**Background**

A builder of small machining and tapping centres needs a flange-mounted AC spindle servo motor. It drives the spindle through a coupling or a belt. The drive, its fuses and the stop circuit stand in the machine's cabinet, and braking is electrical.

**Goals**

- 3.2 kW continuous and 9.6 kW short-time at the base speed of 3,000 rpm, with a top speed of 12,000 rpm.
- Carry a 3 kg coupling or pulley and a belt pull of 800 N at the middle of the 60 mm shaft projection.
- Bearing life of at least 10,000 h under the full belt pull.
- Rotor balance to grade G2.5 at top speed.
- Speed feedback of 1,024 pulses a turn with an index, on 5 V and RS-422, and a winding temperature signal.
- 2,000 motors a year.

**Constraints**

- Mounting face: 160 mm square, pilot 130 h7 x 3 mm, four 11 mm holes for M10 on a 175 mm circle. The screws go in from the motor's side.
- Shaft: 28 j6, plain, ending 60 mm ahead of the flange face.
- At most 470 mm long with the shaft, 200 mm wide and 250 mm high from the flange's lower edge, cables on the motor included.
- At most 40 kg, liftable by hoist.
- Drive output: 200 V three-phase, 18 A continuous, 50 A peak. 200 V single-phase is available for auxiliaries. There is no water or compressed air at the motor.
- The machine's cables arrive above the motor from the shaft end, through two Pg 21 glands for cables of 13 to 18 mm.
- Surrounding air up to 40 °C, with dust and coolant mist, which must not reach the winding, bearings or electronics.

# The design

**What the ratings ask for**

At 3,000 rpm (314 rad/s), 3.2 kW is 10.2 N m and 9.6 kW is 30.6 N m. From there to 12,000 rpm the field is weakened, over a range of 4:1. The belt pulls 30 mm ahead of the flange face, outside both bearings.

**Design decisions**

1. **Four-pole induction motor.** A magnet rotor would need current to oppose its own magnets through the whole upper range, and a means of holding them at a rim speed of 56 m/s. A cage needs neither. With two poles, the 11.1 mm of iron behind the stator slots would see 0.65 T x 45 / 11.1 = 2.6 T, far past saturation. Four poles halve that to 1.3 T, and ask the drive for 400 Hz at top speed. The rotor is 89.3 mm across and 140 mm long. At 0.65 T, 21 kA/m and a power factor of 0.85, it gives 2 x 0.00088 m³ x 9,650 Pa x 0.85 = 14 N m, against 10.2 needed.

2. **Forced air.** I estimate losses of 455 W at the rating: 85 in the iron, 175 in the cage and 195 in the winding. A smooth closed body that filled the whole envelope behind the flange, 0.2 x 0.25 x 0.41 m, would shed 0.42 m² x 10 W/m²K x 80 K = 336 W, and leave no room for fins or terminals. So a 200 V axial fan sits at the rear. At an estimated 1.3 m³/min the air warms by about 17 K. It enters behind the flange, runs between fins and side covers, and leaves through the rear guard. It never enters the rotor space.

3. **A finned aluminium frame round the core.** A bare stack between tie rods would save a part, but leaves the edges of 280 sheets to seal against mist. The frame is extruded 6063-T6, 155 mm square and 189 mm long, with 5 mm of wall round the core. It is shrunk on at 200 °C with 0.2 mm of interference. About 0.1 mm is left with the frame at 100 °C and the core at 115 °C. That is 70,000 x 0.1/136 x 5/68 = 3.8 MPa, which at a friction of 0.1 holds some 1,500 N m against 30.6. No set screws are needed. The corner fins start 86 mm behind the flange face, which leaves the M10 screws their room.

4. **Iron end brackets.** Grey iron grows almost as bearing steel does. An aluminium seat 60 K warmer would open by 62 x 11e-6 x 60 = 0.04 mm. Each bracket has a spigot, a dowel and four M6 screws.

5. **Cast cage with steel balance rings.** The 28 bars are skewed by 10°, one stator slot. A380 fills the narrow skewed slots well, but conducts worse than pure aluminium, and I accept the larger cage loss. The core is shrunk on the shaft and its rim ground on the shaft's centres, so the 0.35 mm air gap follows the bearings' axis. G2.5 at 1,257 rad/s allows an offset of 2 µm. A steel ring at each end has twelve M4 holes for balancing screws, and its skirt surrounds the cage's end ring.

6. **Front bearing locates, rear bearing slides.** The front 6007 is clamped by a locknut inside and a retainer outside. The rear 6206 slides against a wave spring of 250 N, as the frame grows 189 x 11e-6 x 80 = 0.17 mm more than a shaft that is also 80 K warmer. Bearing centres are 211.5 mm apart, with the belt 58 mm ahead of the front one. Belt and pulley, 829 N, load it with 829 x 269.5/211.5 = 1,056 N, and half the rotor's weight makes 1,098 N. With a capacity of 16 kN, life is (16,000/1,098)³ = 3,090 million turns: 17,200 h at 3,000 rpm but 4,300 h at 12,000. The spring's axial 250 N is 0.23 of the radial load, too little to count in a C3 bearing. A 6207 would carry more, but raises mean diameter times speed from 582,000 to 642,000, which I count as too fast for its grease. At 72 mm across it also runs into the M5 cap screws on their 76 mm circle. So the 6007 falls short: 10,000 h at 12,000 rpm is 7,200 million turns, which needs 1,098 N x 7,200^(1/3) = 21.2 kN. Before release, a matched pair of angular-contact spindle bearings must take its place, in a motor 14 mm longer, and its maker's figures must show 10,000 h under belt, spring and preload together. The model doesn't have this change yet: it still has the single 6007 and the shorter length.

7. **Shaft of 42CrMo4.** Bending is worst at the rear end of the 30 mm slinger seat. Belt and pulley bend it there with 829 N x 41.5 mm, which gives 13 MPa. The 28 mm end sees 7 MPa of shear at peak torque. Size follows from the bearings and the core, not from strength.

8. **Labyrinth at the nose.** A lip on the 30 mm diameter would rub at 19 m/s, too fast for nitrile. A stepped slinger runs in the cap with 0.5 mm of gap instead.

9. **Magnetic encoder behind the rear bearing.** An optical disc is finer but suffers from grease and mist. An 80 mm ring of 128 periods, each divided by 8, gives 1,024 pulses. Two pegs set the sensor head's 0.5 mm gap. Ring, head and board share a gasketed pocket under a steel cover.

10. **Terminal box on top, ports forward.** The box is 160 x 168 mm. Three 5.5 mm² leads rise through a slot in the rear bracket to an M5 block; 18 A is 3.3 A/mm². The shielded encoder cable has its own hole. The fan's cable leaves by an M12 gland and runs along the far side, 91 mm from the axis at its widest. Two M4 earth screws stand on bare bosses.

**How each piece is made at 2,000 a year**

- Front and rear brackets: sand cast with draft, then turned and milled. The faces that are machined carry stock.
- Frame: extruded, bored, with the corner fins milled away at both ends.
- Stator and rotor sheets: progressive die, 0.5 mm M400-50A.
- Cage: die cast into the rotor stack, then its end rings are turned.
- Terminal box, lid and port plates: die cast A380 with draft, machined where needed.
- Fan housing and encoder cover: drawn DC01 with rounded bends.
- Side covers and plug bracket: laser-cut and bent DC01.
- Drum retainer: laser-cut S355.
- Encoder board: etched FR4, with its components placed and soldered.
- Winding: wound in place from bought enamelled copper wire.
- Shaft, cap, bearing retainer, slinger, balance rings and encoder drum: turned from bar or tube, with the shaft's seats ground.
- Gaskets: die-cut sponge, squeezed 30% against metal stops.
- Bought: bearings, locknut, wave spring, fan, guard, magnetic ring, sensor head, thermistor, terminal blocks, plugs, gland, bushes, grommet, board spacers, lugs, cables, cable tie and clip, labels, slot insulation and fasteners.

**Assembly and service**

1. Weld the stator stack, then insulate, wind and varnish it with its thermistor. Shrink the frame on and press in the dowels.
2. Cast the cage, shrink the core on the shaft and grind it. Add the balance rings and balance.
3. Put on the bearing retainer, bearings, locknut and slinger, then the front bracket and cap.
4. Guide the rotor into the stator and tighten the front screws.
5. Slide the rear bracket past the leads, with its spring greased in place.
6. Fit the sensor head and board, then the terminal box. Feed the signal cable down and plug it in while the pocket is open.
7. Fit the drum and encoder cover, the side covers, and the fan unit.
8. Fit ports and terminals, connect, and close the lid.

With the fan cable out of its clip, four M5 screws release the fan unit, and four M4 screws then open the encoder.

**Check against the brief**

- Continuous and peak power: to be tested, with the heating. The core gives 14 N m by calculation, against 10.2 continuous. For the peak of 30.6 N m, the winding's pull-out torque at 200 V must be worked out first.
- Drive current: about 12 A estimated, from 3,655 W at 200 V and a power factor of 0.85, against 18 A. To be tested, with the 50 A peak.
- Belt pull and 3 kg: met for strength. Tripled for the shaft's sharp step, 13 MPa is 39 MPa, against at least 300 MPa that 42CrMo4 bears in reversed bending.
- Bearing life: missed, with 4,300 h at 12,000 rpm. It reaches 10,000 h only below about 5,100 rpm, and is 17,200 h at 3,000. This leaves out the grease, whose makers must confirm 10,000 h at top speed for both ends.
- Balance G2.5 and running at 12,000 rpm: to be tested.
- Feedback and temperature signals: planned as 1,024 pulses and an index, on 5 V and RS-422, with a thermistor in the winding. The board's divider and line driver aren't in the model yet, and must be chosen for 205 kHz at 12,000 rpm.
- Flange, shaft and Pg 21 ports: met as drawn, with 160 mm square, a 130 x 3 mm pilot, four 11 mm holes on 175 mm, a 28 mm shaft ending 60 mm ahead, and two ports. The h7 and j6 fits are to be measured. The M10 screws have 77 mm of free length behind their seats.
- Size: met, at 426 mm long from the shaft's end to the terminal box's rear edge, or 440 with the second front bearing, 174 mm wide with cover screws and fan cable, and 223 mm high, against 470, 200 and 250.
- Mass: met on an estimate of 36 kg, against 40. The second front bearing and its 14 mm of length add about 1 kg. To be weighed. Two M8 threads in the frame take lifting eyes, rated by DIN 580 at 140 kg each in straight pull.
- 40 °C air: the estimated winding rise of 85 K gives 125 °C, under class F's 155 °C. To be tested.
- Mist and dust: gaskets, sealant and labyrinth are in place. To be tested. The fan's own motor and plug stand in the air stream, and must be specified as sealed types.
- Volume: 2,000 a year is 8 motors a working day. The processes above suit that, but the hours for winding and assembly have yet to be worked out.

Weak spots I accept: the cage's loss, and covers, fan housing and terminal box that are located by their screws alone. The short bearing life at top speed I don't accept.

design.py (build123d, millimetres) builds the pieces and their assembly, and ends with product, the parts list, where each made piece names the folder of its shop programs. Its other words: bodies: what moves as one, the first standing still; joins: how the copies of a body hold; joints: a tree, each at 0 in the pose drawn; cables: drawn only; order: each copy with the way it comes from, and how far; show: about six seconds of the product at work; stands: false if it is held, hung or bolted down; mounted: what a wall, door or bench holds; part_of: the larger machine; in_place: wound, tied or threaded where it sits; yearly: how many are made in a year; spec: the ratings, loads, sizes and flows of such a product; drives: what moves each axis; tools: tool points with their payload. Part 1 of 2:

FILE: design.py
"""Flange-mounted, fan-cooled AC spindle servo motor: 160 mm frame, 3.2 kW (9.6 kW peak), 12,000 rpm.

Pieces on the motor's axis are drawn along Z, which points to the rear, with Y up.
A name that ends in _AT is a station: the distance behind the flange face.
"""
import math

from build123d import *


# ---- Screws
PITCH = {3: 0.5, 4: 0.7, 5: 0.8, 6: 1, 8: 1.25}
CLEAR = {3: 3.4, 4: 4.5, 5: 5.5, 6: 6.6}
WASHER = {4: (4.3, 9, 0.8), 5: (5.3, 10, 1)}  # ISO 7089: bore, outside, thickness
SPRING_WASHER, SPRING_WASHER_T = {3: (3.2, 7), 4: (4.3, 9), 5: (5.3, 10)}, 0.5  # DIN 137: bore, outside
LEAD_IN = 0.5
DOWEL, DOWEL_D, DOWEL_L, DOWEL_IN, DOWEL_HOLE = (26, -70), 4, 14, 8, 4.2  # ISO 2338, pressed into each end of the frame to clock its bracket

# ---- Front bracket: pilot 130 h7, four holes for M10 on a 175 circle
FLANGE, FLANGE_T, FLANGE_CLIP, FLANGE_R = 160, 10, 20, 8
AXIS_HEIGHT = FLANGE / 2
PILOT_D, PILOT_H = 130, 3
MOUNT_PCD, MOUNT_D = 175, 11
MOUNT_SPOT_D, MOUNT_SPOT = 20, 1.5
RECESS_D = 112
TIE_X, TIE_Y, TIE_SINK_D, TIE_SINK = 37.5, 65, 11, 7
FRONT_TIES = [(-TIE_X, TIE_Y), (TIE_Y, TIE_X), (TIE_X, -TIE_Y), (-TIE_Y, -TIE_X)]
NECK_HALF, NECK_PAD, NECK_R = 76, 43, 72
CAST_DRAFT, POCKET_DRAFT, CAST_FILLET = 1.2, 2, 3
SPIGOT_H, SPIGOT_PLAY = 4, 0.08  # H7/f7
FRONT_ROOM_D, FRONT_HUB_D, FRONT_HUB_AT, FRONT_LIP_D = 125, 88, 37, 55

# ---- Bearings: bore, outside, width
FRONT_BEARING, FRONT_BEARING_AT = (35, 62, 14), 21  # 6007, locating
REAR_BEARING, REAR_BEARING_AT = (30, 62, 16), 231.5  # 6206, sliding
JOURNAL_PRESS, SEAT_PLAY = 0.01, 0.02
NUT_D, NUT_FACE_D, NUT_T, NUT_PITCH = 52, 44, 9, 1.5  # KMK 7
NUT_KEY, NUT_PLAY = 2.5, 0.5  # the key of its set screw, and its gap to the slinger
WAVE_OD, WAVE_ID, WAVE_T, WAVES, WAVE_H, WAVE_PRESS = 61, 53, 0.7, 4, 2.5, 0.2

# ---- Front cap, slinger and retainer
CAP_AT, CAP_T, CAP_BOSS_D, CAP_BOSS_H = 6, 6, 61, 3
CAP_PCD, CAP_SINK_D, CAP_SINK, CAP_PLAY = 76, 9.5, 2, 0.2
CAP_SCREWS = [(CAP_PCD / 2 * math.cos(math.radians(a)), CAP_PCD / 2 * math.sin(math.radians(a))) for a in (90, 210, 330)]
MAZE, MAZE_STEP = 0.5, 3  # gap and step of the labyrinth
SLINGER_HUB_D, SLINGER_D, SLINGER_PRESS = 40, 54, 0.05
RETAINER_D, RETAINER_T = 87, 7
RETAINER_AT = FRONT_HUB_AT + 0.3  # it stands off the hub, so that its screws always clamp the outer ring
RETAINER_NOSE = RETAINER_AT - FRONT_BEARING_AT - FRONT_BEARING[2]

# ---- Frame
FRAME_AT = 20
FRAME_END_AT = 209
FRAME_L = FRAME_END_AT - FRAME_AT
HALF, PAD, BOSS_IN, BARREL_R, RIB = 77.5, 45, 28, 73, 10
FIN_T, SIDE_FINS, CORNER_FINS, CORNER_FIN_TIP = 3, (-20.5, -12.5, 12.5, 20.5), (-9, 0, 9), 90
CORNER_FIN_AT, FIN_BLEND = 86, 4
CORNER_FIN_END_AT = 192  # the fins stop short, so that their air passes round the rear bracket's posts
CORNER_R = 9
FRONT_BORE = 134
TIE_DEPTH = 18
REAR_TIES = [(sx * TIE_X, sy * TIE_Y) for sx in (1, -1) for sy in (1, -1)]
EYES, EYE_DEPTH, EYE_MOUTH = [(36, 95), (-36, 175)], 14.9, 10  # for lifting eyes DIN 580 M8, whose shank is 13 long and whose collar is 20 across: x, station
EYE_RUN_OUT = 1.9  # drilled hole under the thread, which ends close over the stator's seat
ROW = 37.5  # the rows of screws on each side lie this far over and under the axis
COVER_SCREWS_AT, COVER_SCREW_DEPTH = (71, 229), 12
BIG_PLUG_AT, BIG_PLUG_SINK_D, BIG_PLUG_SINK, BIG_PLUG_DEPTH = 199, 12, 5, 13  # spare tapped holes under blanking screws
SMALL_PLUG_AT, SMALL_PLUG_SINK_D, SMALL_PLUG_SINK = 219, 8, 4

# ---- Stator: four poles, 36 half-closed slots
CORE_AT, CORE_L = 63, 140
SHEET = 0.5  # insulated electrical sheet
SHEETS = round(CORE_L / SHEET)
STATOR_D, STATOR_BORE, STATOR_PRESS = 136, 90, 0.2  # the frame is shrunk on at 200 C; at 100 C, round a core at 115 C, 0.1 of the fit is left
SLOTS, TOOTH, SLOT_MOUTH, SLOT_LIP, SLOT_NECK, SLOT_DEPTH = 36, 4, 2.5, 1, 2, 12
WELD_GROOVE_D, WELD_GROOVES = 4, 4
LINER_T, LINER_CUFF, WEDGE_T, VARNISH = 0.25, 3, 0.8, 0.15
HEAD_ID, HEAD_OD, HEAD_L, HEAD_STEM = 98, 118, 35, 6
THERMISTOR_AT = CORE_AT + CORE_L + 14

# ---- Rotor: 28 closed, pear-shaped slots between parallel teeth, skewed by one stator slot
ROTOR_D, ROTOR_BORE, ROTOR_PRESS = 89.3, 43, 0.06
ROTOR_STOCK = 0.25  # a side: the core is ground to size on its shaft's centres
SKEW_NOTCH_D = 3  # in the bore, for the helical key of the stacking arbor
BARS, ROTOR_TOOTH, BRIDGE, BAR_DEPTH, SKEW = 28, 4.6, 0.5, 14, 360 / SLOTS
END_RING_D, END_RING_ID, END_RING_L, END_RING_FOOT, END_RING_SEAT = 88.5, 59, 7, 2, 84
BALANCE_D, BALANCE_ID, BALANCE_T, BALANCE_HUB_D, BALANCE_L, BALANCE_PCD, BALANCE_HOLES = 89, 40, 5, 54, 10, 72, 12
BALANCE_PRESS, SKIRT_PLAY, BALANCE_GAP = 0.05, 0.06, 0.3  # the rings are shrunk on the shaft; the hot cage grows into their skirts and gaps
BALANCE_AT = (CORE_AT - END_RING_L - BALANCE_GAP, CORE_AT + CORE_L + END_RING_L + BALANCE_GAP)

# ---- Shaft: 28 j6, without keyway; it ends 60 from the flange face
SHAFT_D, SHAFT_OUT, SHAFT_CHAMFER, SHOULDER_D = 28, 60, 1, 30
CENTRE_DEPTH, CENTRE_MOUTH = 19, 10  # tapped centre hole, M8
THREAD_AT, RELIEF_AT, RELIEF_D, RELIEF_W = FRONT_BEARING_AT - NUT_T - NUT_PLAY, 19, 32.6, 3
SLINGER_L = THREAD_AT - CAP_AT - MAZE
COLLAR_D, REAR_SHOULDER_D, TAIL_D = 47, 36, 24
TAIL_AT, TAIL_END_AT, TAIL_SCREW_X, TAIL_SCREW_DEPTH, TAIL_CENTRE = 247, 274.5, 7, 12, 4

# ---- Rear bracket, from its joint with the frame
COVER_END_AT = 300
REAR_L = COVER_END_AT - FRAME_END_AT
REAR_CAST_HALF, REAR_BODY_L, REAR_WALL_IN = 81, 62, 71
REAR_ROOM_D, REAR_ROOM_L, REAR_HUB_D, REAR_HUB_Z, REAR_LIP_D = 130, 34, 78, 21, 37
REAR_SEAT_Z = REAR_BEARING_AT + REAR_BEARING[2] + WAVE_H - FRAME_END_AT
POCKET_D, POCKET_Z, RIM_D, RIM_Z = 112, 45, 137, 60
REAR_TIE_Z = 47
REAR_SPIGOT_H = FRAME_END_AT - CORE_AT - CORE_L - 0.6  # it shuts the core in, short by the tolerances of stack and frame
REAR_SPIGOT_D = STATOR_D + 0.1  # a light press in the stator's seat, which the shrunk-in core has opened
POST_PCD, POST_D, POST_FOOT_D, POST_FILLET, POST_DEPTH = 167, 14.5, 15.1, 2, 13
LEAD_AT, LEAD_HOLE, SIGNAL_AT, SIGNAL_HOLE = 228, 22, 260.5, 10  # the leads' way is a slot, open to the joint, so the bracket slides past them

# ---- Encoder
FLOOR_AT, RIM_AT = FRAME_END_AT + POCKET_Z, FRAME_END_AT + RIM_Z
DRUM_AT, DRUM_END_AT = REAR_BEARING_AT + REAR_BEARING[2], 275
DRUM_HUB_D, DRUM_D, DRUM_T, DRUM_LIP, DRUM_PLAY = 36, 76, 10, 2, 0.02
TRACK_D, TRACK_GAP, TRACK_GLUE = 80, 0.5, 0.05  # 128 periods of 1.96: the gap is a quarter of one
DRUM_PLATE_T = 4
BOARD_T, BOARD_OR, BOARD_IR, BOARD_HALF, BOARD_FOOT, BOARD_NOTCH, BOARD_NOTCH_Y, SPACER = 1.6, 54, 21, 47, -16, 22, 38, 4
BOARD_HOLES, BOARD_HOLE_D = [(-28, 38), (28, 38), (-36, -11), (36, -11)], 3.2
BOARD_TURN = 90  # its +X then points up, at the cable's hole
SOCKETS, SOCKET_H = [(44, 17, 90), (-18.5, 44, 180)], 6.2  # for the drive's cable and for the head: x, y, angle
HEAD_SCREWS, HEAD_FOOT = [(-5.5, 50), (5.5, 50)], 6
HEAD_PEGS, PEG_D, PEG_L, PEG_PLAY = [(-7.5, 43), (7.5, 43)], 3, 3, 0.02  # in reamed holes; they set the gap
ENCODER_SCREW_DEPTH = 6.5
RIM_PCD, ENCODER_COVER_D, ENCODER_COVER_FLANGE, ENCODER_COVER_H, ENCODER_COVER_T, ENCODER_COVER_R = 127, 104, 136, 19, 1, 3
RIM_SCREW_DEPTH = 10
GROOVE_D = 119  # the gasket's step in the rim, inside the screws

# ---- Gaskets: closed-cell sponge, squeezed 30% between faces that are screwed down on metal
GASKET_T, GASKET_GAP, GASKET_PLAY = 2, 1.4, 0.4
LID_STOP_D, FOOT_STOP_D = 7.6, 11

# ---- Side covers
COVER_T, COVER_R, COVER_AT, TONGUE_AT, TONGUE_R = 1.2, 2, 88, 60, 2
COVER_PLAY = 0.6  # under the lips and in front of the fan housing
EYE_ROOM = 22  # the lips are notched round the lifting eyes
COVER_SIDE, COVER_TOP, COVER_KNEE, COVER_LIP, COVER_REAR_AT = HALF + COVER_T, HALF + COVER_PLAY + COVER_T, 54, 44, COVER_END_AT - COVER_PLAY
COVER_HOLES = [(COVER_SCREWS_AT[0], CLEAR[4]), (BIG_PLUG_AT, 19), (SMALL_PLUG_AT, 9), (COVER_SCREWS_AT[1], CLEAR[4])]  # station, diameter

# ---- Fan
HOUSING_D, HOUSING_L, HOUSING_T, HOUSING_R = 151, 60, 1.5, 2.5
VENT_D, VENT_HUB_D, SPOKE, VENT_R = 128, 62, 22, 4
FAN_D, FAN_HUB_D, FAN_BASE_D, FAN_BASE_L, FAN_PCD, BLADES = 140, 62, 56, 14, 44, 5
GUARD_RINGS, GUARD_WIRE = (68, 80, 92, 104, 116, 128), 1.6
FAN_LEAD_Z, FAN_LEAD_HOLE = 50, 8
FAN_PLUG, FAN_PLUG_IN, FAN_PLUG_Z = (16, 11, 4), 8, -3  # its sizes, how deep it sits in the motor, and its middle
STRAP_X, STRAP_Y, STRAP_W, STRAP_T, STRAP_HOLE = 49, 3.5, 2.5, 1, 3.2  # a cable tie holds the lead to a spoke, behind the blades

# ---- Terminal box, in the product's own directions, from the middle of its underside
BOX_W, BOX_L, BOX_H, BOX_AT, BOX_Z, BOX_R = 160, 168, 49.5, 198, 163, 2
BOX_MID = BOX_AT + BOX_L / 2
BOX_WALL, BOX_DRAFT, CORE_DRAFT = 3.5, 0.75, 1.4
CORNER_CORE, CORNER_CORE_INSET = (9, 8), 7.5  # the corner bosses are cored from below
PORT_FACE = 1  # the port wall is milled square, this far behind the rim's edge
FOOT_W, FOOT_FROM, FOOT_TO = 80, 202, 273  # it laps onto the frame, and shuts the leads' slot
FOOT_H = BOX_Z - AXIS_HEIGHT - HALF - GASKET_GAP
FOOT_SCREWS, FOOT_SCREW_DEPTH = [(x, y) for x in (-27, 27) for y in (221, 261)], 13  # x, station
LID_H, LID_T, LID_EAR, LID_NOTCH, LID_INSET, LID_SCREW_DEPTH = 9, 2.5, 3.5, 14, 7, 12
LID_SCREWS = [(sx * (BOX_W / 2 - LID_INSET), sy * (BOX_L / 2 - LID_INSET)) for sx in (1, -1) for sy in (1, -1)]
PORTS, PORT_Z, PORT_D, PORT_PITCH = (-26, 33), 25, 28.3, 25.4 / 16  # tapped Pg 21 (DIN 40430), for glands that take cables of 13 to 18
PORT_SEAT_D, PORT_SEAT = 35, 0.5  # a gland's sealing ring lies here
PLATE, PLATE_T, PLATE_SCREWS = 47, 2.5, 34
PLATE_SINK_D, PLATE_HEAD_D = 6.9, 2.24 * 3  # ISO 10642 M3
PORT_SPIGOT_D, PORT_SPIGOT_L, PORT_HOLE, PORT_WALL = 34, 12, 34.5, 5.5
GLAND_X, GLAND_Z, GLAND_D = -60, 18, 12  # M12 x 1.5
BOSS_D, BOSS_H, BOSS_DEPTH = 10, 13, 9.5  # what the blocks stand on
POWER_BLOCK, POWER_EARS, POWER_PITCH, POWER_ROW, POWER_H = (0, 304), 33, 16, 9, 14  # the bay behind it takes the supply's lugs and the bends of their leads
FAN_BLOCK, FAN_EARS, FAN_PITCH, FAN_ROW, FAN_H = (-44, 330), 17, 11, 6.5, 10
PLUG_BRACKET, PLUG_EARS = (50, 281), 11
EARTHS = [(-46, 262), (-60, 290)]  # for the supply and for the fan
BRACKET_W, BRACKET_T, BRACKET_R, BRACKET_FOOT, BRACKET_H, PLUG_W, PLUG_H, PLUG_Z = 34, 1.2, 1.2, (-17, 7), 27, 22, 12, 15
EAR_T, LUG_T = 4, 1
CABLE_D = 4  # of the fan and of the encoder
CLIP, CLIP_T, CLIP_AT = 16, 0.9, 300  # holds the fan cable on the far wall

# ---- Labels: across, along, station; their print is left off
TOP_LABEL, SIDE_LABEL, FAN_LABEL, LABEL_T = (33, 20, 115), (65, 18, 269), (22, 34, 336), 0.1
FAN_LABEL_TURN = 168

LOW = (Align.CENTER, Align.CENTER, Align.MIN)
HIGH = (Align.CENTER, Align.CENTER, Align.MAX)
SIDES = [Plane((HALF, 0, 0), x_dir=(0, 0, -1), z_dir=(1, 0, 0)), Plane((-HALF, 0, 0), x_dir=(0, 0, -1), z_dir=(-1, 0, 0))]


def polar(r, angle):
    return r * math.cos(math.radians(angle)), r * math.sin(math.radians(angle))


def corners(pcd):
    return [polar(pcd / 2, a) for a in (45, 135, 225, 315)]


def turned(points, z=0):
    """The half section of a round piece from (diameter, z) or (diameter, z, "c" or "r", size) for a chamfer or radius."""
    with BuildSketch(Plane.XZ) as section:
        with BuildLine():
            Polyline([(p[0] / 2, p[1] - z) for p in points], close=True)
        make_face()
        for d, at, kind, size in (p for p in points if len(p) == 4):
            corner = section.vertices().sort_by_distance((d / 2, at - z, 0))[0]
            (chamfer if kind == "c" else fillet)(corner, size)
    return section.sketch


def blind_hole(d, depth, mouth=0, run_out=None):
    """A hole for a thread, down from z = 0: at the major diameter, then the tap drill's run-out and point."""
    core = d - PITCH[d]
    end = depth + (run_out or 2 * PITCH[d])
    top = [(mouth, 0), (d, (d - mouth) / 2)] if mouth else [(d, 0)]
    with BuildPart() as hole:
        revolve(turned([(0, 0), *top, (d, -depth), (core, -depth), (core, -end), (0, -end - 0.3 * core)]), Axis.Z)
    return hole.part


def plain_hole(d, depth):
    """A blind hole, down from z = 0, with its lead-in and the drill's point."""
    with BuildPart() as hole:
        revolve(turned([(0, 0), (d + 2 * LEAD_IN, 0), (d, -LEAD_IN), (d, -depth), (0, -depth - 0.3 * d)]), Axis.Z)
    return hole.part


def side_places(station, origin, rows=(ROW, -ROW)):
    """The places in the rows on both sides at this station, facing outward."""
    return [side.location * Pos(origin - station, y) for side in SIDES for y in rows]


def top_place(x, z):
    return Location(Plane((x, HALF, z), x_dir=(1, 0, 0), z_dir=(0, 1, 0)))


def octagon(half, clip):
    with BuildSketch() as outline:
        Rectangle(2 * half, 2 * half)
        chamfer(outline.vertices(), clip)
    return outline.sketch


def inside_corners(sketch, r):
    """The corners where ribs and pads meet a barrel of this radius."""
    return [v for v in sketch.vertices() if abs(math.hypot(v.X, v.Y) - r) < 1e-3]


# ======== Housing

def flange_outline():
    with BuildSketch() as outline:
        add(octagon(FLANGE / 2, FLANGE_CLIP))
        fillet(outline.vertices(), FLANGE_R)
    return outline.sketch


def front_boss(stock=0):
    """Neck, spigot and hub behind the flange; stock is what the pattern adds to faces that are machined."""
    rise = math.tan(math.radians(POCKET_DRAFT))
    spigot, end, hub = FRONT_BORE - SPIGOT_PLAY + 2 * stock, FRAME_AT + SPIGOT_H + stock, FRONT_HUB_AT + stock
    with BuildPart() as boss:
        with BuildSketch(Plane.XY.offset(FLANGE_T)) as neck:
            Circle(NECK_R)
            Rectangle(2 * NECK_PAD, 2 * NECK_HALF)
            Rectangle(2 * NECK_HALF, RIB)
            with GridLocations(0, NECK_PAD + BOSS_IN, 1, 2):
                Rectangle(2 * NECK_HALF, NECK_PAD - BOSS_IN)
            fillet([v for v in inside_corners(neck, NECK_R) if abs(v.Y) > RIB], CAST_FILLET)
        extrude(amount=FRAME_AT + stock - FLANGE_T, taper=CAST_DRAFT)
        tip = (spigot - 0.2 * stock, end) if stock else (spigot, end, "c", LEAD_IN)
        revolve(turned([(0, FLANGE_T), (spigot, FLANGE_T), (spigot, FRAME_AT + stock), tip, (0, end)]), Axis.Z)
        revolve(turned([(FRONT_HUB_D, FRAME_AT, "r", CAST_FILLET), (FRONT_ROOM_D, FRAME_AT, "r", CAST_FILLET), (FRONT_ROOM_D + 2 * rise * (hub - FRAME_AT), hub),
                        (FRONT_HUB_D - 2 * rise * (hub - FRAME_AT), hub)]), Axis.Z, mode=Mode.SUBTRACT)
        with Locations((0, 0, end)):
            Cone(*[FRONT_HUB_D / 2 - rise * (z - FRAME_AT) for z in (end, hub)], hub - end, align=LOW)
    return boss.part


def make_front_bracket():
    seat = FRONT_BEARING[1] + SEAT_PLAY
    with BuildPart() as bracket:
        extrude(flange_outline(), FLANGE_T)
        add(front_boss())
        revolve(turned([(0, 0), (0, -PILOT_H), (PILOT_D, -PILOT_H, "c", LEAD_IN), (PILOT_D, 0)]), Axis.Z)
        bore = [(0, -PILOT_H), (RECESS_D + 2 * LEAD_IN, -PILOT_H), (RECESS_D, LEAD_IN - PILOT_H), (RECESS_D, CAP_AT + CAP_T), (FRONT_LIP_D, CAP_AT + CAP_T),
                (FRONT_LIP_D, FRONT_BEARING_AT), (seat, FRONT_BEARING_AT), (seat, FRONT_HUB_AT - LEAD_IN), (seat + 2 * LEAD_IN, FRONT_HUB_AT), (0, FRONT_HUB_AT)]
        revolve(turned(bore), Axis.Z, mode=Mode.SUBTRACT)
        with Locations(*corners(MOUNT_PCD)):
            Hole(MOUNT_D / 2)
            with Locations((0, 0, FLANGE_T)):
                Cylinder(MOUNT_SPOT_D / 2, MOUNT_SPOT, align=HIGH, mode=Mode.SUBTRACT)
        with Locations(*[Pos(p) * Rot(180, 0, 0) for p in FRONT_TIES]):
            CounterBoreHole(CLEAR[6] / 2, TIE_SINK_D / 2, TIE_SINK)
        with Locations(*CAP_SCREWS):
            Hole(CLEAR[5] / 2)
        with Locations((*DOWEL, FRAME_AT)):
            add(plain_hole(DOWEL_HOLE, DOWEL_L - DOWEL_IN + 1), mode=Mode.SUBTRACT)
    return bracket.part


def make_front_cap():
    outside = RECESS_D - CAP_PLAY
    steps = [SHOULDER_D + 2 * MAZE, SLINGER_HUB_D + 2 * MAZE, SLINGER_D + 2 * MAZE]
    with BuildPart() as cap:
        revolve(turned([(steps[0], -CAP_BOSS_H), (CAP_BOSS_D, -CAP_BOSS_H, "c", LEAD_IN), (CAP_BOSS_D, 0), (outside, 0, "c", LEAD_IN), (outside, CAP_T, "c", LEAD_IN), (steps[2], CAP_T),
                        (steps[2], MAZE_STEP), (steps[1], MAZE_STEP), (steps[1], 0), (steps[0], 0)]), Axis.Z)
        with Locations(*[Pos(p) * Rot(180, 0, 0) for p in CAP_SCREWS]):
            CounterBoreHole(CLEAR[5] / 2, CAP_SINK_D / 2, CAP_SINK)
    return cap.part


def make_bearing_retainer():
    nose, bore = FRONT_BEARING[1] - 0.1, BALANCE_ID + 2 * MAZE
    with BuildPart() as retainer:
        revolve(turned([(FRONT_LIP_D, -RETAINER_NOSE), (nose, -RETAINER_NOSE, "c", LEAD_IN), (nose, 0), (RETAINER_D, 0, "c", LEAD_IN), (RETAINER_D, RETAINER_T, "c", LEAD_IN),
                        (bore, RETAINER_T, "c", LEAD_IN), (bore, 0), (FRONT_LIP_D, 0)]), Axis.Z)
        with Locations(*CAP_SCREWS):
            Hole(5 / 2)
    return retainer.part


def frame_section(finned=True):
    with BuildSketch() as section:
        Circle(BARREL_R)
        Rectangle(2 * PAD, 2 * HALF)
        Rectangle(2 * HALF, RIB)
        with GridLocations(0, PAD + BOSS_IN, 1, 2):
            Rectangle(2 * HALF, PAD - BOSS_IN)
        with Locations(*[(0, y) for y in SIDE_FINS]):
            Rectangle(2 * HALF, FIN_T)
        fillet([v for v in inside_corners(section, BARREL_R) if min(abs(v.X), abs(v.Y)) > PAD - 1], CORNER_R)
        if finned:
            with PolarLocations(0, 2, 45, 180), Locations(*[(0, y) for y in CORNER_FINS]):
                Rectangle(2 * CORNER_FIN_TIP, FIN_T)
        fillet([v for v in section.vertices() if max(abs(v.X), abs(v.Y)) > HALF - 0.01 or math.hypot(v.X, v.Y) > CORNER_FIN_TIP], 1)
    return section.sketch


def corner_fins():
    """One corner's fins, from their fronts; both ends blend into the hollow that they stand in."""
    length, sunk = CORNER_FIN_END_AT - CORNER_FIN_AT, 0.02
    with BuildSketch() as hollow:
        with Locations((PAD - sunk, PAD - sunk)):
            Rectangle(HALF, HALF, align=(Align.MIN, Align.MIN))
        Circle(BARREL_R - sunk, mode=Mode.SUBTRACT)
        fillet(inside_corners(hollow, BARREL_R - sunk), CORNER_R + sunk)
    with BuildPart() as clearing:
        extrude(hollow.sketch, length)
        fillet(clearing.edges().filter_by(Plane.XY), FIN_BLEND)
    with BuildPart() as fins:
        with BuildSketch(Plane.XY.offset(-FIN_BLEND)) as section:
            with Locations(Rot(0, 0, 45)), Locations(*[(CORNER_FIN_TIP, y) for y in CORNER_FINS]):
                Rectangle(CORNER_FIN_TIP - STATOR_D / 2, FIN_T, align=(Align.MAX, Align.CENTER))
            fillet([v for v in section.vertices() if math.hypot(v.X, v.Y) > CORNER_FIN_TIP], 1)
        extrude(amount=length + 2 * FIN_BLEND)
        with Locations((0, 0, -length), (0, 0, length)):
            add(clearing.part, mode=Mode.SUBTRACT)
    return fins.part


def make_frame():
    shoulder, seat, fins = CORE_AT - FRAME_AT, STATOR_D, corner_fins()
    with BuildPart() as frame:
        extrude(frame_section(finned=False), FRAME_L)
        with Locations((0, 0, CORNER_FIN_AT - FRAME_AT)), PolarLocations(0, 4):
            add(fins)
        revolve(turned([(0, 0), (FRONT_BORE + 2 * LEAD_IN, 0), (FRONT_BORE, LEAD_IN), (FRONT_BORE, shoulder), (seat, shoulder), (seat, FRAME_L - LEAD_IN), (seat + 2 * LEAD_IN, FRAME_L), (0, FRAME_L)]),
                Axis.Z, mode=Mode.SUBTRACT)
        with Locations(*[Pos(p) * Rot(180, 0, 0) for p in FRONT_TIES], *[Pos(*p, FRAME_L) for p in REAR_TIES]):
            add(blind_hole(6, TIE_DEPTH), mode=Mode.SUBTRACT)
        with Locations(*[top_place(x, at - FRAME_AT) for x, at in EYES]):
            add(blind_hole(8, EYE_DEPTH, EYE_MOUTH, EYE_RUN_OUT), mode=Mode.SUBTRACT)
        with Locations(*side_places(COVER_SCREWS_AT[0], FRAME_AT)):
            add(blind_hole(4, COVER_SCREW_DEPTH), mode=Mode.SUBTRACT)
        with Locations(*side_places(BIG_PLUG_AT, FRAME_AT)):
            Cylinder(BIG_PLUG_SINK_D / 2, BIG_PLUG_SINK, align=HIGH, mode=Mode.SUBTRACT)
            add(blind_hole(6, BIG_PLUG_DEPTH), mode=Mode.SUBTRACT)
        with Locations(Pos(DOWEL) * Rot(180, 0, 0), Pos(*DOWEL, FRAME_L)):
            add(plain_hole(DOWEL_D, DOWEL_IN + 1), mode=Mode.SUBTRACT)
    return frame.part


def rear_pads():
    with BuildSketch() as pads, Locations((0, (REAR_CAST_HALF - HALF) / 2)):
        Rectangle(2 * PAD, REAR_CAST_HALF + HALF)
    return pads.sketch


def rear_section():
    """At the joint face, as cast: a barrel with pads, bosses and posts, between which the air passes."""
    with BuildSketch() as section:
        Circle(POCKET_D / 2)
        add(rear_pads())
        with GridLocations(0, PAD + BOSS_IN, 1, 2):
            Rectangle(2 * REAR_CAST_HALF, PAD - BOSS_IN)
        with PolarLocations(0, 2, 45, 180):
            SlotCenterToCenter(POST_PCD, POST_FOOT_D)
        fillet([v for v in section.vertices() if abs(min(abs(v.X), abs(v.Y)) - PAD) < 1e-3 and math.hypot(v.X, v.Y) < BARREL_R], POST_FILLET)
        Circle(BARREL_R)
        fillet(inside_corners(section, BARREL_R), CAST_FILLET)
    return section.sketch


def rear_body(stock=0):
    length, rise = REAR_L + stock, math.tan(math.radians(CAST_DRAFT))
    with BuildPart() as walls:
        extrude(rear_pads(), length, taper=CAST_DRAFT)
        with BuildSketch(Plane.YZ), Locations((0, length)):
            Trapezoid(2 * (REAR_WALL_IN + rise * (length - REAR_BODY_L)), length, 90 - CAST_DRAFT, rotation=180, align=(Align.CENTER, Align.MIN))
        extrude(amount=HALF, both=True, mode=Mode.SUBTRACT)
        split(bisect_by=Plane.XY.offset(REAR_BODY_L))
    with BuildPart() as body:
        extrude(rear_section(), REAR_BODY_L, taper=CAST_DRAFT)
        add(walls.part)
        with Locations(*[(*p, REAR_BODY_L) for p in corners(POST_PCD)]):
            Cone(*[POST_D / 2 - rise * z for z in (REAR_BODY_L, length)], length - REAR_BODY_L, align=LOW)
    return body.part


def rear_room(stock=0):
    """The cast pocket for the winding head, round the bearing's hub."""
    rise, mouth, hub = math.tan(math.radians(1.5)), -REAR_SPIGOT_H - stock, REAR_HUB_Z - stock
    return turned([(0, mouth), (REAR_ROOM_D + 2 * rise * stock, mouth), (REAR_ROOM_D - 2 * rise * (REAR_ROOM_L + REAR_SPIGOT_H), REAR_ROOM_L, "r", CAST_FILLET),
                   (REAR_HUB_D, REAR_ROOM_L, "r", CAST_FILLET), (REAR_HUB_D - 2 * rise * (REAR_ROOM_L - hub), hub), (0, hub)])


def turn_board(points):
    return [polar(math.hypot(x, y), math.degrees(math.atan2(y, x)) + BOARD_TURN) for x, y in points]


def make_rear_bracket():
    seat, spigot = REAR_BEARING[1] + SEAT_PLAY, REAR_SPIGOT_D
    with BuildPart() as bracket:
        add(rear_body())
        Box(2 * HALF, 2 * HALF, REAR_L, align=LOW, mode=Mode.INTERSECT)
        revolve(turned([(0, 0), (0, -REAR_SPIGOT_H), (spigot, -REAR_SPIGOT_H, "c", LEAD_IN), (spigot, 0)]), Axis.Z)
        revolve(rear_room(), Axis.Z, mode=Mode.SUBTRACT)
        bore = [(0, REAR_HUB_Z), (seat + 2 * LEAD_IN, REAR_HUB_Z), (seat, REAR_HUB_Z + LEAD_IN), (seat, REAR_SEAT_Z), (REAR_LIP_D, REAR_SEAT_Z), (REAR_LIP_D, POCKET_Z),
                (POCKET_D, POCKET_Z), (POCKET_D, RIM_Z - GASKET_GAP), (GROOVE_D, RIM_Z - GASKET_GAP), (GROOVE_D, RIM_Z), (RIM_D, RIM_Z), (RIM_D, REAR_BODY_L), (0, REAR_BODY_L)]
        revolve(turned(bore), Axis.Z, mode=Mode.SUBTRACT)
        with Locations(*[(*p, REAR_BODY_L) for p in REAR_TIES]):
            CounterBoreHole(CLEAR[6] / 2, TIE_SINK_D / 2, REAR_BODY_L - REAR_TIE_Z)
        with Locations(*[(*p, REAR_L) for p in corners(POST_PCD)]):
            add(blind_hole(5, POST_DEPTH), mode=Mode.SUBTRACT)
        with Locations(*[(*p, RIM_Z) for p in corners(RIM_PCD)]):
            add(blind_hole(4, RIM_SCREW_DEPTH), mode=Mode.SUBTRACT)
        with Locations(*[(*p, POCKET_Z) for p in turn_board(BOARD_HOLES + HEAD_SCREWS)]):
            add(blind_hole(3, ENCODER_SCREW_DEPTH), mode=Mode.SUBTRACT)
        with Locations(*side_places(COVER_SCREWS_AT[1], FRAME_END_AT)):
            add(blind_hole(4, COVER_SCREW_DEPTH), mode=Mode.SUBTRACT)
        with Locations(*side_places(SMALL_PLUG_AT, FRAME_END_AT)):
            Cylinder(SMALL_PLUG_SINK_D / 2, SMALL_PLUG_SINK, align=HIGH, mode=Mode.SUBTRACT)
            add(blind_hole(4, COVER_SCREW_DEPTH), mode=Mode.SUBTRACT)
        with Locations(*[top_place(x, at - FRAME_END_AT) for x, at in FOOT_SCREWS]):
            add(blind_hole(5, FOOT_SCREW_DEPTH), mode=Mode.SUBTRACT)
        with Locations(top_place(0, SIGNAL_AT - FRAME_END_AT)):
            Cylinder(SIGNAL_HOLE / 2, HALF - POCKET_D / 2 + 1, align=HIGH, mode=Mode.SUBTRACT)
        with BuildSketch(Plane(top_place(0, 0))):
            SlotCenterToCenter(2 * (LEAD_AT - FRAME_END_AT), LEAD_HOLE, rotation=90)
        extrude(amount=POCKET_D / 2 - HALF, mode=Mode.SUBTRACT)
        with Locations(*[(*p, POCKET_Z) for p in turn_board(HEAD_PEGS)]):
            add(plain_hole(PEG_D, PEG_L + 1), mode=Mode.SUBTRACT)
        with Locations(Pos(DOWEL) * Rot(180, 0, 0)):
            add(plain_hole(DOWEL_HOLE, DOWEL_L - DOWEL_IN + 1), mode=Mode.SUBTRACT)
    return bracket.part


def make_side_cover():
    """Drawn as the cover on the +X side, from its rear edge."""
    front, tongue = COVER_AT - COVER_REAR_AT, TONGUE_AT - COVER_REAR_AT
    shoulder = COVER_SIDE + COVER_KNEE - COVER_TOP
    lean = COVER_T * math.tan(math.radians(22.5))
    outer = [(COVER_LIP, COVER_TOP), (shoulder, COVER_TOP), (COVER_SIDE, COVER_KNEE)]
    inner = [(COVER_LIP, COVER_TOP - COVER_T), (shoulder - lean, COVER_TOP - COVER_T), (HALF, COVER_KNEE - lean)]
    with BuildPart() as cover:
        with BuildSketch():
            with BuildLine():
                for line, r in ((outer, COVER_R + COVER_T), (inner, COVER_R)):
                    FilletPolyline(*line, *[(x, -y) for x, y in line[::-1]], radius=r)
                for s in (1, -1):
                    Line((COVER_LIP, s * COVER_TOP), (COVER_LIP, s * (COVER_TOP - COVER_T)))
            make_face()
        extrude(amount=front, dir=(0, 0, 1))
        with BuildSketch(SIDES[0]) as tab:
            with Locations((-(front + tongue) / 2, 0)):
                Rectangle(front - tongue, 2 * PAD)
            fillet(tab.vertices().group_by(Axis.X)[-1], TONGUE_R)
        extrude(amount=COVER_T)
        for at, d in COVER_HOLES:
            with Locations(*side_places(at, COVER_REAR_AT)[:2]):
                Cylinder(d / 2, 4 * COVER_T, mode=Mode.SUBTRACT)
        for x, at in EYES:
            with Locations(Pos(abs(x), math.copysign(HALF, x), at - COVER_REAR_AT) * Rot(90, 0, 0)):
                Cylinder(EYE_ROOM / 2, 4 * COVER_T, mode=Mode.SUBTRACT)
    return cover.part


def cup(d, height, t, r, flange):
    """The half section of a drawn cup that stands on its flange; d is its outside, r the inner radius of both bends."""
    return turned([(0, height), (d, height, "r", r + t), (d, t, "r", r), (flange, t), (flange, 0), (d - 2 * t, 0, "r", r + t), (d - 2 * t, height - t, "r", r), (0, height - t)])


def vents():
    with BuildSketch() as windows:
        Circle(VENT_D / 2)
        Circle(VENT_HUB_D / 2, mode=Mode.SUBTRACT)
        with PolarLocations(0, 2, 0, 180):
            Rectangle(HOUSING_D, SPOKE, mode=Mode.SUBTRACT)
        fillet(windows.vertices(), VENT_R)
    return windows.sketch


def make_fan_housing():
    with BuildPart() as housing:
        revolve(cup(HOUSING_D, HOUSING_L, HOUSING_T, HOUSING_R, 2.5 * COVER_SIDE), Axis.Z)
        extrude(octagon(COVER_SIDE, COVER_SIDE - COVER_KNEE), HOUSING_L, mode=Mode.INTERSECT)
        extrude(vents(), HOUSING_L, mode=Mode.SUBTRACT)
        with Locations(*corners(POST_PCD)):
            Hole(CLEAR[5] / 2)
        with Locations(*corners(FAN_PCD)):
            Hole(CLEAR[4] / 2)
        with Locations((STRAP_X, STRAP_Y), (STRAP_X, -STRAP_Y)):
            Hole(STRAP_HOLE / 2)
        with Locations(Pos(HOUSING_D / 2, 0, FAN_LEAD_Z) * Rot(0, 90, 0)):
            Cylinder(FAN_LEAD_HOLE / 2, 8, mode=Mode.SUBTRACT)
    return housing.part


# ======== Stator

def slot_points(inset=0):
    """One side of the slot on +X between parallel teeth: its neck, the start of its round end, and that end."""
    half = math.radians(180 / SLOTS)
    width = lambda x: x * math.tan(half) - (TOOTH / 2 + inset) / math.cos(half)
    neck, end = STATOR_BORE / 2 + SLOT_NECK, STATOR_BORE / 2 + SLOT_DEPTH - inset
    centre = (end + TOOTH / 2 + inset) / (1 + math.sin(half))
    start = centre - (end - centre) * math.sin(half)
    return (neck, width(neck)), (start, width(start)), end


def slot_shape(inset=0, back=0, mouth=False):
    (x0, y0), (x1, y1), end = slot_points(inset)
    x0, y0 = x0 + back, y0 + back * math.tan(math.radians(180 / SLOTS))
    lip = [(STATOR_BORE / 2 + SLOT_LIP, SLOT_MOUTH / 2), (STATOR_BORE / 2 - 1, SLOT_MOUTH / 2)] if mouth else []
    side = [(x1, y1), (x0, y0), *lip]
    with BuildSketch() as slot:
        with BuildLine():
            Polyline(*side, *[(x, -y) for x, y in side[::-1]])
            ThreePointArc((x1, -y1), (end, 0), (x1, y1))
        make_face()
    return slot.sketch


def make_stator_lamination():
    with BuildPart() as lamination:
        with BuildSketch():
            Circle((STATOR_D + STATOR_PRESS) / 2)
            Circle(STATOR_BORE / 2, mode=Mode.SUBTRACT)
            with PolarLocations(0, SLOTS):
                add(slot_shape(mouth=True), mode=Mode.SUBTRACT)
            with PolarLocations(STATOR_D / 2, WELD_GROOVES, 45):
                Circle(WELD_GROOVE_D / 2, mode=Mode.SUBTRACT)
        extrude(amount=SHEET)
    return lamination.part


def make_slot_insulation():
    """The 36 liners with their wedges, drawn as one piece with the collar of phase paper at the rear"""
    with BuildPart() as insulation:
        with BuildSketch(Plane.XY.offset(-LINER_CUFF)), PolarLocations(0, SLOTS):
            add(slot_shape(VARNISH))
            add(slot_shape(VARNISH + LINER_T, WEDGE_T), mode=Mode.SUBTRACT)
        extrude(amount=CORE_L + 2 * LINER_CUFF)
        with BuildSketch(Plane.XY.offset(CORE_L)):
            Circle(HEAD_OD / 2)
            Circle(STATOR_BORE / 2 + SLOT_LIP, mode=Mode.SUBTRACT)
            with PolarLocations(0, SLOTS):
                add(slot_shape(VARNISH + LINER_T, WEDGE_T), mode=Mode.SUBTRACT)
        extrude(amount=2 * LINER_T)
    return insulation.part


def make_winding():
    """The bundles in the slots and the two laced heads."""
    with BuildPart() as winding:
        with BuildSketch(Plane.XY.offset(-HEAD_STEM - 5)), PolarLocations(0, SLOTS):
            add(slot_shape(VARNISH + LINER_T, WEDGE_T))
        extrude(amount=CORE_L + 2 * HEAD_STEM + 10)
        for face, way in ((0, -1), (CORE_L, 1)):
            near, far = face + way * HEAD_STEM, face + way * HEAD_L
            foot = STATOR_BORE + 2 * SLOT_NECK
            revolve(turned([(foot, near), (HEAD_OD, near, "r", 2), (HEAD_OD, far, "r", 4.5), (HEAD_ID, far, "r", 4.5), (HEAD_ID, near + way * 12), (foot, near + way * 6)]), Axis.Z)
    return winding.part


def make_thermistor():
    with BuildPart() as thermistor:
        Box(5, 2.5, 12, align=(Align.CENTER, Align.MIN, Align.CENTER))
        fillet(thermistor.edges().filter_by(Axis.Z), 1)
    return thermistor.part


# ======== Rotor

def shaft_profile():
    """From the drive end to the tail: diameter, station."""
    front, rear, slinger = FRONT_BEARING[0] + JOURNAL_PRESS, REAR_BEARING[0] + JOURNAL_PRESS, SHOULDER_D + SLINGER_PRESS
    core, ring = ROTOR_BORE + ROTOR_PRESS, BALANCE_ID + BALANCE_PRESS
    shoulder, ring_end = FRONT_BEARING_AT + FRONT_BEARING[2], BALANCE_AT[1] + BALANCE_L
    return [(SHAFT_D, -SHAFT_OUT, "c", SHAFT_CHAMFER), (SHAFT_D, -PILOT_H), (slinger, -PILOT_H, "c", 0.3), (slinger, THREAD_AT), (FRONT_BEARING[0], THREAD_AT, "c", 1.2), (FRONT_BEARING[0], RELIEF_AT),
            (RELIEF_D, RELIEF_AT), (RELIEF_D, RELIEF_AT + RELIEF_W), (front, RELIEF_AT + RELIEF_W), (front, shoulder), (ring, shoulder, "c", 0.2), (ring, BALANCE_AT[0]),
            (COLLAR_D, BALANCE_AT[0], "c", LEAD_IN), (COLLAR_D, CORE_AT), (core, CORE_AT), (core, BALANCE_AT[1], "c", LEAD_IN), (ring, BALANCE_AT[1]), (ring, ring_end),
            (REAR_SHOULDER_D, ring_end + 3), (REAR_SHOULDER_D, REAR_BEARING_AT), (rear, REAR_BEARING_AT), (rear, TAIL_AT, "c", LEAD_IN), (TAIL_D - DRUM_PLAY, TAIL_AT), (TAIL_D - DRUM_PLAY, TAIL_END_AT, "c", LEAD_IN)]


def make_shaft():
    with BuildPart() as shaft:
        revolve(turned([(0, -SHAFT_OUT), *shaft_profile(), (2 * TAIL_CENTRE * math.tan(math.radians(30)), TAIL_END_AT), (0, TAIL_END_AT - TAIL_CENTRE)]), Axis.Z)
        with Locations(Pos(0, 0, -SHAFT_OUT) * Rot(180, 0, 0)):
            add(blind_hole(8, CENTRE_DEPTH, CENTRE_MOUTH), mode=Mode.SUBTRACT)
        with Locations((TAIL_SCREW_X, 0, TAIL_END_AT), (-TAIL_SCREW_X, 0, TAIL_END_AT)):
            add(blind_hole(4, TAIL_SCREW_DEPTH), mode=Mode.SUBTRACT)
    return shaft.part


def bar_shape(inset=0):
    """The slot on +X: two round ends that touch the flanks of its teeth."""
    half, top = math.radians(180 / BARS), ROTOR_D / 2 - BRIDGE
    ends = []
    for tip, way in ((top, 1), (top - BAR_DEPTH, -1)):
        centre = (tip + way * ROTOR_TOOTH / 2) / (1 + way * math.sin(half))
        r = abs(tip - centre) - inset
        ends.append([(centre - r * math.sin(half), way * r * math.cos(half)), (centre + way * r, 0), (centre - r * math.sin(half), -way * r * math.cos(half))])
    with BuildSketch() as slot:
        with BuildLine():
            for end, other in (ends, ends[::-1]):
                ThreePointArc(*end)
                Line(end[2], other[0])
        make_face()
    return slot.sketch


def make_rotor_lamination():
    with BuildPart() as lamination:
        with BuildSketch():
            Circle(ROTOR_D / 2)
            Circle(ROTOR_BORE / 2, mode=Mode.SUBTRACT)
            with Locations((ROTOR_BORE / 2, 0)):
                Circle(SKEW_NOTCH_D / 2, mode=Mode.SUBTRACT)
            with PolarLocations(0, BARS):
                add(bar_shape(), mode=Mode.SUBTRACT)
        extrude(amount=SHEET)
    return lamination.part


def cage_bar():
    """One bar, which follows the skew from face to face of the core; the steps from sheet to sheet are left off"""
    with BuildPart() as bar:
        for k in range(3):
            with BuildSketch(Plane.XY.offset(k * CORE_L / 2)):
                add(bar_shape(0.03), rotation=k * SKEW / 2)
        loft()
    return bar.part


def end_ring(face, way, stock=0):
    rise = math.tan(math.radians(3))
    foot, end = face + way * END_RING_FOOT, face + way * (END_RING_L + stock)
    seat = END_RING_SEAT - SKIRT_PLAY + 2 * stock
    return turned([(END_RING_ID, face), (END_RING_D, face), (END_RING_D - 0.3, foot), (seat + (0.6 if stock else 0), foot), (seat, end) if stock else (seat, end, "c", LEAD_IN), (END_RING_ID + 2 * rise * (END_RING_L + stock), end)])


def make_cage():
    with BuildPart() as cage:
        revolve(end_ring(0, -1), Axis.Z)
        revolve(end_ring(CORE_L, 1), Axis.Z)
        with PolarLocations(0, BARS):
            add(cage_bar())
    return cage.part


def make_balance_ring():
    """Drawn from the face that lies on the shaft's shoulder. Its skirt keeps the end ring from spreading, and its tapped holes take balancing screws."""
    skirt = END_RING_FOOT - END_RING_L
    with BuildPart() as ring:
        revolve(turned([(END_RING_SEAT, skirt, "c", LEAD_IN), (BALANCE_D, skirt, "c", LEAD_IN), (BALANCE_D, BALANCE_T, "c", LEAD_IN), (BALANCE_HUB_D, BALANCE_T, "r", 1),
                        (BALANCE_HUB_D, BALANCE_L, "c", LEAD_IN), (BALANCE_ID, BALANCE_L, "c", LEAD_IN), (BALANCE_ID, 0, "c", LEAD_IN), (END_RING_SEAT, 0)]), Axis.Z)
        with PolarLocations(BALANCE_PCD / 2, BALANCE_HOLES):
            Hole(4 / 2)
    return ring.part


def make_slinger():
    """Drawn from the face that lies on the shaft's shoulder."""
    step, front = MAZE_STEP - SLINGER_L, -SLINGER_L
    with BuildPart() as slinger:
        revolve(turned([(SHOULDER_D, 0, "c", LEAD_IN), (SLINGER_D, 0), (SLINGER_D, step), (SLINGER_HUB_D, step), (SLINGER_HUB_D, front), (SHOULDER_D, front)]), Axis.Z)
    return slinger.part


def make_locknut():
    """M35 x 1.5, drawn from the face that clamps. Its own set screw presses a threaded insert onto the shaft's thread."""
    with BuildPart() as nut:
        revolve(turned([(FRONT_BEARING[0], 0), (NUT_FACE_D, 0), (NUT_D, -2.5), (NUT_D, -NUT_T), (FRONT_BEARING[0], -NUT_T)]), Axis.Z)
        with PolarLocations(NUT_D / 2, 4):
            Box(4, 5, 3 * NUT_T, mode=Mode.SUBTRACT)
        with BuildSketch(Plane((*polar(NUT_D / 2, 45), -NUT_T / 2), z_dir=(1, 1, 0))):
            RegularPolygon(NUT_KEY / 2, 6, major_radius=False)
        extrude(amount=-NUT_KEY, mode=Mode.SUBTRACT)
    return nut.part


def race_d(bearing):
    return round(bearing[0] + 0.32 * (bearing[1] - bearing[0]), 1)


def ball_track(bearing, play=0):
    bore, outside, width = bearing
    with BuildPart() as track, Locations((0, 0, width / 2)):
        Torus((bore + outside) / 4, 0.15 * (outside - bore) + play)
    return track.part


def make_inner_ring(bearing):
    bore, _, width = bearing
    with BuildPart() as ring:
        revolve(turned([(bore, 0, "r", 1), (race_d(bearing), 0), (race_d(bearing), width), (bore, width, "r", 1)]), Axis.Z)
        add(ball_track(bearing, 0.02), mode=Mode.SUBTRACT)
    return ring.part


def make_outer_ring(bearing):
    """With its balls, cage and seals, which stand back from the faces."""
    _, outside, width = bearing
    inner, lip = race_d(bearing) + 0.4, outside - 9
    with BuildPart() as ring:
        revolve(turned([(inner, 0.6), (lip, 0.6), (lip, 0), (outside, 0, "r", 1), (outside, width, "r", 1), (lip, width), (lip, width - 0.6), (inner, width - 0.6)]), Axis.Z)
        add(ball_track(bearing))
    return ring.part


def make_wave_spring():
    """Free it stands 3.8 high; it is drawn just into both its seats"""
    rise = (WAVE_H + 2 * WAVE_PRESS - WAVE_T) / 2
    rims = [Edge.make_spline([Vector(*polar(d / 2, a), rise * (1 - math.sin(math.radians(WAVES * a))) - WAVE_PRESS) for a in range(5, 356, 5)]) for d in (WAVE_ID, WAVE_OD)]
    with BuildPart() as spring:
        add(Solid.extrude(Face.make_surface_from_curves(*rims), (0, 0, WAVE_T)))
    return spring.part


# ======== Encoder

def make_encoder_drum():
    end = DRUM_END_AT - DRUM_AT
    with BuildPart() as drum:
        revolve(turned([(TAIL_D, 0, "c", LEAD_IN), (DRUM_HUB_D, 0, "c", LEAD_IN), (DRUM_HUB_D, end - DRUM_T, "r", 1), (TRACK_D - 1, end - DRUM_T), (TRACK_D - 1, end - DRUM_T + DRUM_LIP),
                        (DRUM_D, end - DRUM_T + DRUM_LIP), (DRUM_D, end, "c", LEAD_IN), (TAIL_D, end, "c", LEAD_IN)]), Axis.Z)
    return drum.part


def make_ring(outside, bore, height):
    with BuildPart() as ring:
        Cylinder(outside / 2, height, align=LOW)
        Hole(bore / 2)
    return ring.part


def make_drum_retainer():
    with BuildPart() as plate:
        Cylinder(DRUM_HUB_D / 2, DRUM_PLATE_T, align=LOW)
        with GridLocations(2 * TAIL_SCREW_X, 0, 2, 1):
            Hole(CLEAR[4] / 2)
    return plate.part


def board_outline():
    with BuildSketch() as outline:
        Circle(BOARD_OR)
        Circle(BOARD_IR, mode=Mode.SUBTRACT)
        with Locations((0, BOARD_FOOT)):
            Rectangle(2 * BOARD_HALF, 2 * BOARD_OR, align=(Align.CENTER, Align.MIN), mode=Mode.INTERSECT)
        with Locations((0, BOARD_NOTCH_Y)):
            Rectangle(BOARD_NOTCH, BOARD_OR, align=(Align.CENTER, Align.MIN), mode=Mode.SUBTRACT)
        fillet(outline.vertices(), 1)
    return outline.sketch


def make_encoder_board():
    with BuildPart() as board:
        extrude(board_outline(), BOARD_T)
        with Locations(*BOARD_HOLES):
            Hole(BOARD_HOLE_D / 2)
    return board.part


def make_board_connector():
    """Molex Pico-Clasp, 8 ways, top entry: the socket with its keyed and latched plug in it."""
    with BuildPart() as connector:
        with Locations((0, 0.35)):
            Box(10, 3, SOCKET_H - 1.5, align=LOW)
            Box(9, 2.4, SOCKET_H, align=LOW)
        with Locations((0, 2.5)):
            Box(4.5, 1.6, SOCKET_H - 1.5, align=LOW)
    return connector.part


def make_sensor_head():
    face = TRACK_D / 2 + TRACK_GAP
    with BuildPart() as head:
        with BuildSketch(Plane.YZ):
            Polygon((face, 0), (face + 13, 0), (face + 13, HEAD_FOOT), (face + 5, HEAD_FOOT), (face + 5, DRUM_END_AT - FLOOR_AT), (face, DRUM_END_AT - FLOOR_AT), align=None)
        extrude(amount=BOARD_NOTCH / 2 - 1, both=True)
        with Locations(*HEAD_SCREWS):
            Hole(CLEAR[3] / 2)
        with Locations(*HEAD_PEGS):
            Cylinder((PEG_D - PEG_PLAY) / 2, PEG_L, align=HIGH)
        chamfer(head.edges().group_by(Axis.Z)[0], 0.3)
    return head.part

def make_encoder_cover():
    with BuildPart() as cover:
        revolve(cup(ENCODER_COVER_D, ENCODER_COVER_H, ENCODER_COVER_T, ENCODER_COVER_R, ENCODER_COVER_FLANGE), Axis.Z)
        with Locations(*corners(RIM_PCD)):
            Hole(CLEAR[4] / 2)
    return cover.part


def make_encoder_gasket():
    with BuildPart() as gasket:
        with BuildSketch():
            Circle((GROOVE_D - GASKET_PLAY) / 2)
            Circle(POCKET_D / 2, mode=Mode.SUBTRACT)
        extrude(amount=GASKET_T)
    return gasket.part


# ======== Fan, drawn from the inside of the housing's rear wall

def make_fan_motor():
    with BuildPart() as motor:
        revolve(turned([(0, 0), (FAN_BASE_D, 0, "c", 1), (FAN_BASE_D, -FAN_BASE_L), (FAN_HUB_D - 12, -FAN_BASE_L), (FAN_HUB_D - 12, -40), (12, -40), (12, -42), (0, -42)]), Axis.Z)
        with Locations(*corners(FAN_PCD)):
            Hole(4 / 2, 9)
        with Locations((FAN_BASE_D / 2 - FAN_PLUG_IN, 0, FAN_PLUG_Z)):
            add(make_fan_plug(), mode=Mode.SUBTRACT)
    return motor.part


def make_fan_plug():
    """Three ways, keyed by a cut corner; drawn from the floor of its socket in the motor."""
    with BuildPart() as plug:
        Box(*FAN_PLUG, align=(Align.MIN, Align.CENTER, Align.CENTER))
        chamfer(plug.edges().filter_by(Axis.X).group_by(Axis.Z)[0].sort_by(Axis.Y)[0], 1.5)
    return plug.part


def make_cable_tie():
    """Round the lead and through the spoke."""
    with BuildPart() as tie:
        with BuildSketch(Plane.YZ):
            for grow, mode in ((STRAP_T, Mode.ADD), (0, Mode.SUBTRACT)):
                with Locations((0, (HOUSING_T - CABLE_D) / 2)):
                    RectangleRounded(2 * (STRAP_Y + grow) - STRAP_T, HOUSING_T + CABLE_D + 2 * grow, 0.1 + grow, mode=mode)
        extrude(amount=STRAP_W / 2, both=True)
        with Locations((0, STRAP_Y, -STRAP_T)):
            Box(STRAP_W + 2, 4, CABLE_D, align=(Align.CENTER, Align.MIN, Align.MAX))
    return tie.part


def make_impeller():
    """The fan's outer rotor with its five blades; turning right-handed about Z, it blows to the rear."""
    rim = -FAN_BASE_L - 1
    with BuildPart() as blade:
        for r, chord, pitch in ((FAN_HUB_D / 2 - 5, 30, 50), (50, 44, 33), (FAN_D / 2 + 1, 56, 24)):
            with BuildSketch(Plane.YZ.offset(r)), Locations((0, rim - 14)):
                Rectangle(chord, 1.8, rotation=-pitch)
        loft()
        Cylinder(FAN_D / 2, 60, align=HIGH, mode=Mode.INTERSECT)
    with BuildPart() as impeller:
        revolve(turned([(0, rim), (FAN_HUB_D, rim), (FAN_HUB_D, -46, "r", 4), (0, -46)]), Axis.Z)
        with PolarLocations(0, BLADES):
            add(blade.part)
        revolve(turned([(0, rim), (FAN_HUB_D - 11, rim), (FAN_HUB_D - 11, -41), (12.1, -41), (12.1, -42), (0, -42)]), Axis.Z, mode=Mode.SUBTRACT)
    return impeller.part


def make_fan_guard():
    """Wire rings on four arms with eyes, drawn from the housing's rear face."""
    wire = GUARD_WIRE
    with BuildPart() as guard:
        with Locations((0, 0, 1.3 * wire)):
            for d in GUARD_RINGS:
                Torus(d / 2, wire / 2)
        with PolarLocations(FAN_PCD / 2, 4, 45):
            Box((GUARD_RINGS[-1] - FAN_PCD) / 2 + 3, 2 * wire, wire, align=(Align.MIN, Align.CENTER, Align.MIN))
            Cylinder(4.5, wire, align=LOW)
            Hole(CLEAR[4] / 2)
    return guard.part


# ======== Terminal box

def in_box(points):
    return [(x, at - BOX_MID) for x, at in points]


def ears(centre, half):
    return [(centre[0] + s * half, centre[1]) for s in (1, -1)]


BLOCK_SCREWS = ears(POWER_BLOCK, POWER_EARS) + ears(FAN_BLOCK, FAN_EARS) + ears(PLUG_BRACKET, PLUG_EARS)
PLATE_HOLES = [(sx * PLATE_SCREWS / 2, sy * PLATE_SCREWS / 2) for sx in (1, -1) for sy in (1, -1)]
FOOT_MID = (FOOT_FROM + FOOT_TO) / 2 - BOX_MID
FRONT_WALL = Plane((0, -BOX_L / 2, 0), x_dir=(1, 0, 0), z_dir=(0, -1, 0))


def box_opening(wall=BOX_WALL, port_wall=PORT_WALL):
    """The inside of the rim, round the corner bosses and the thicker wall of the ports."""
    with BuildSketch() as opening:
        Rectangle(BOX_W - 2 * wall, BOX_L - 2 * wall)
        with Locations((0, -BOX_L / 2)):
            Rectangle(BOX_W, 2 * port_wall, mode=Mode.SUBTRACT)
        with GridLocations(BOX_W, BOX_L, 2, 2):
            RectangleRounded(4 * LID_INSET, 4 * LID_INSET, 5, mode=Mode.SUBTRACT)
        sharp = [v for v in opening.vertices() if abs(abs(v.X) - BOX_W / 2 + wall) < 1e-3 or v.Y > BOX_L / 2 - wall - 1e-3 or abs(v.Y + BOX_L / 2 - port_wall) < 1e-3]
        fillet(sharp, 2.2)
    return opening.sketch


def box_room():
    """What the die's core leaves free: the inside, with its sunk foot, less the bosses."""
    with BuildPart() as room:
        extrude(Pos(0, 0, BOX_H) * box_opening(), BOX_H - BOX_WALL, dir=(0, 0, -1), taper=CORE_DRAFT)
        fillet(room.edges().group_by(Axis.Z)[0], 0.9)
        with BuildSketch(Plane.XY.offset(BOX_WALL)), Locations((0, FOOT_MID)):
            RectangleRounded(FOOT_W - 2 * BOX_WALL, FOOT_TO - FOOT_FROM - 2 * BOX_WALL, 3)
        extrude(amount=-FOOT_H, taper=5)
        with Locations(*[(*p, 0) for p in in_box(BLOCK_SCREWS + EARTHS)]):
            Cone(BOSS_D / 2 + 0.7, BOSS_D / 2, BOSS_H, align=LOW, mode=Mode.SUBTRACT)
    return room.part


def stop_pad(d):
    """It reaches down through a gasket, and sets its squeeze."""
    with BuildPart() as pad:
        Cone(d / 2 - 0.1, d / 2, GASKET_GAP, align=HIGH)
    return pad.part


def box_shell():
    with BuildPart() as core:
        for size, z in zip(CORNER_CORE, (0, BOX_H - LID_SCREW_DEPTH)):
            with BuildSketch(Plane.XY.offset(z)):
                RectangleRounded(size, size, size / 2 - 2)
        loft(ruled=True)
    with BuildPart() as shell:
        with BuildSketch(Plane.XY.offset(BOX_H)):
            RectangleRounded(BOX_W, BOX_L, BOX_R)
        extrude(amount=-BOX_H, taper=BOX_DRAFT)
        with BuildSketch(), Locations((0, FOOT_MID)):
            RectangleRounded(FOOT_W, FOOT_TO - FOOT_FROM, 5)
        extrude(amount=-FOOT_H, taper=5)
        with Locations(*[(*p, -FOOT_H) for p in in_box(FOOT_SCREWS)]):
            add(stop_pad(FOOT_STOP_D))
        with GridLocations(BOX_W - 2 * CORNER_CORE_INSET, BOX_L - 2 * CORNER_CORE_INSET, 2, 2):
            add(core.part, mode=Mode.SUBTRACT)
    return shell.part
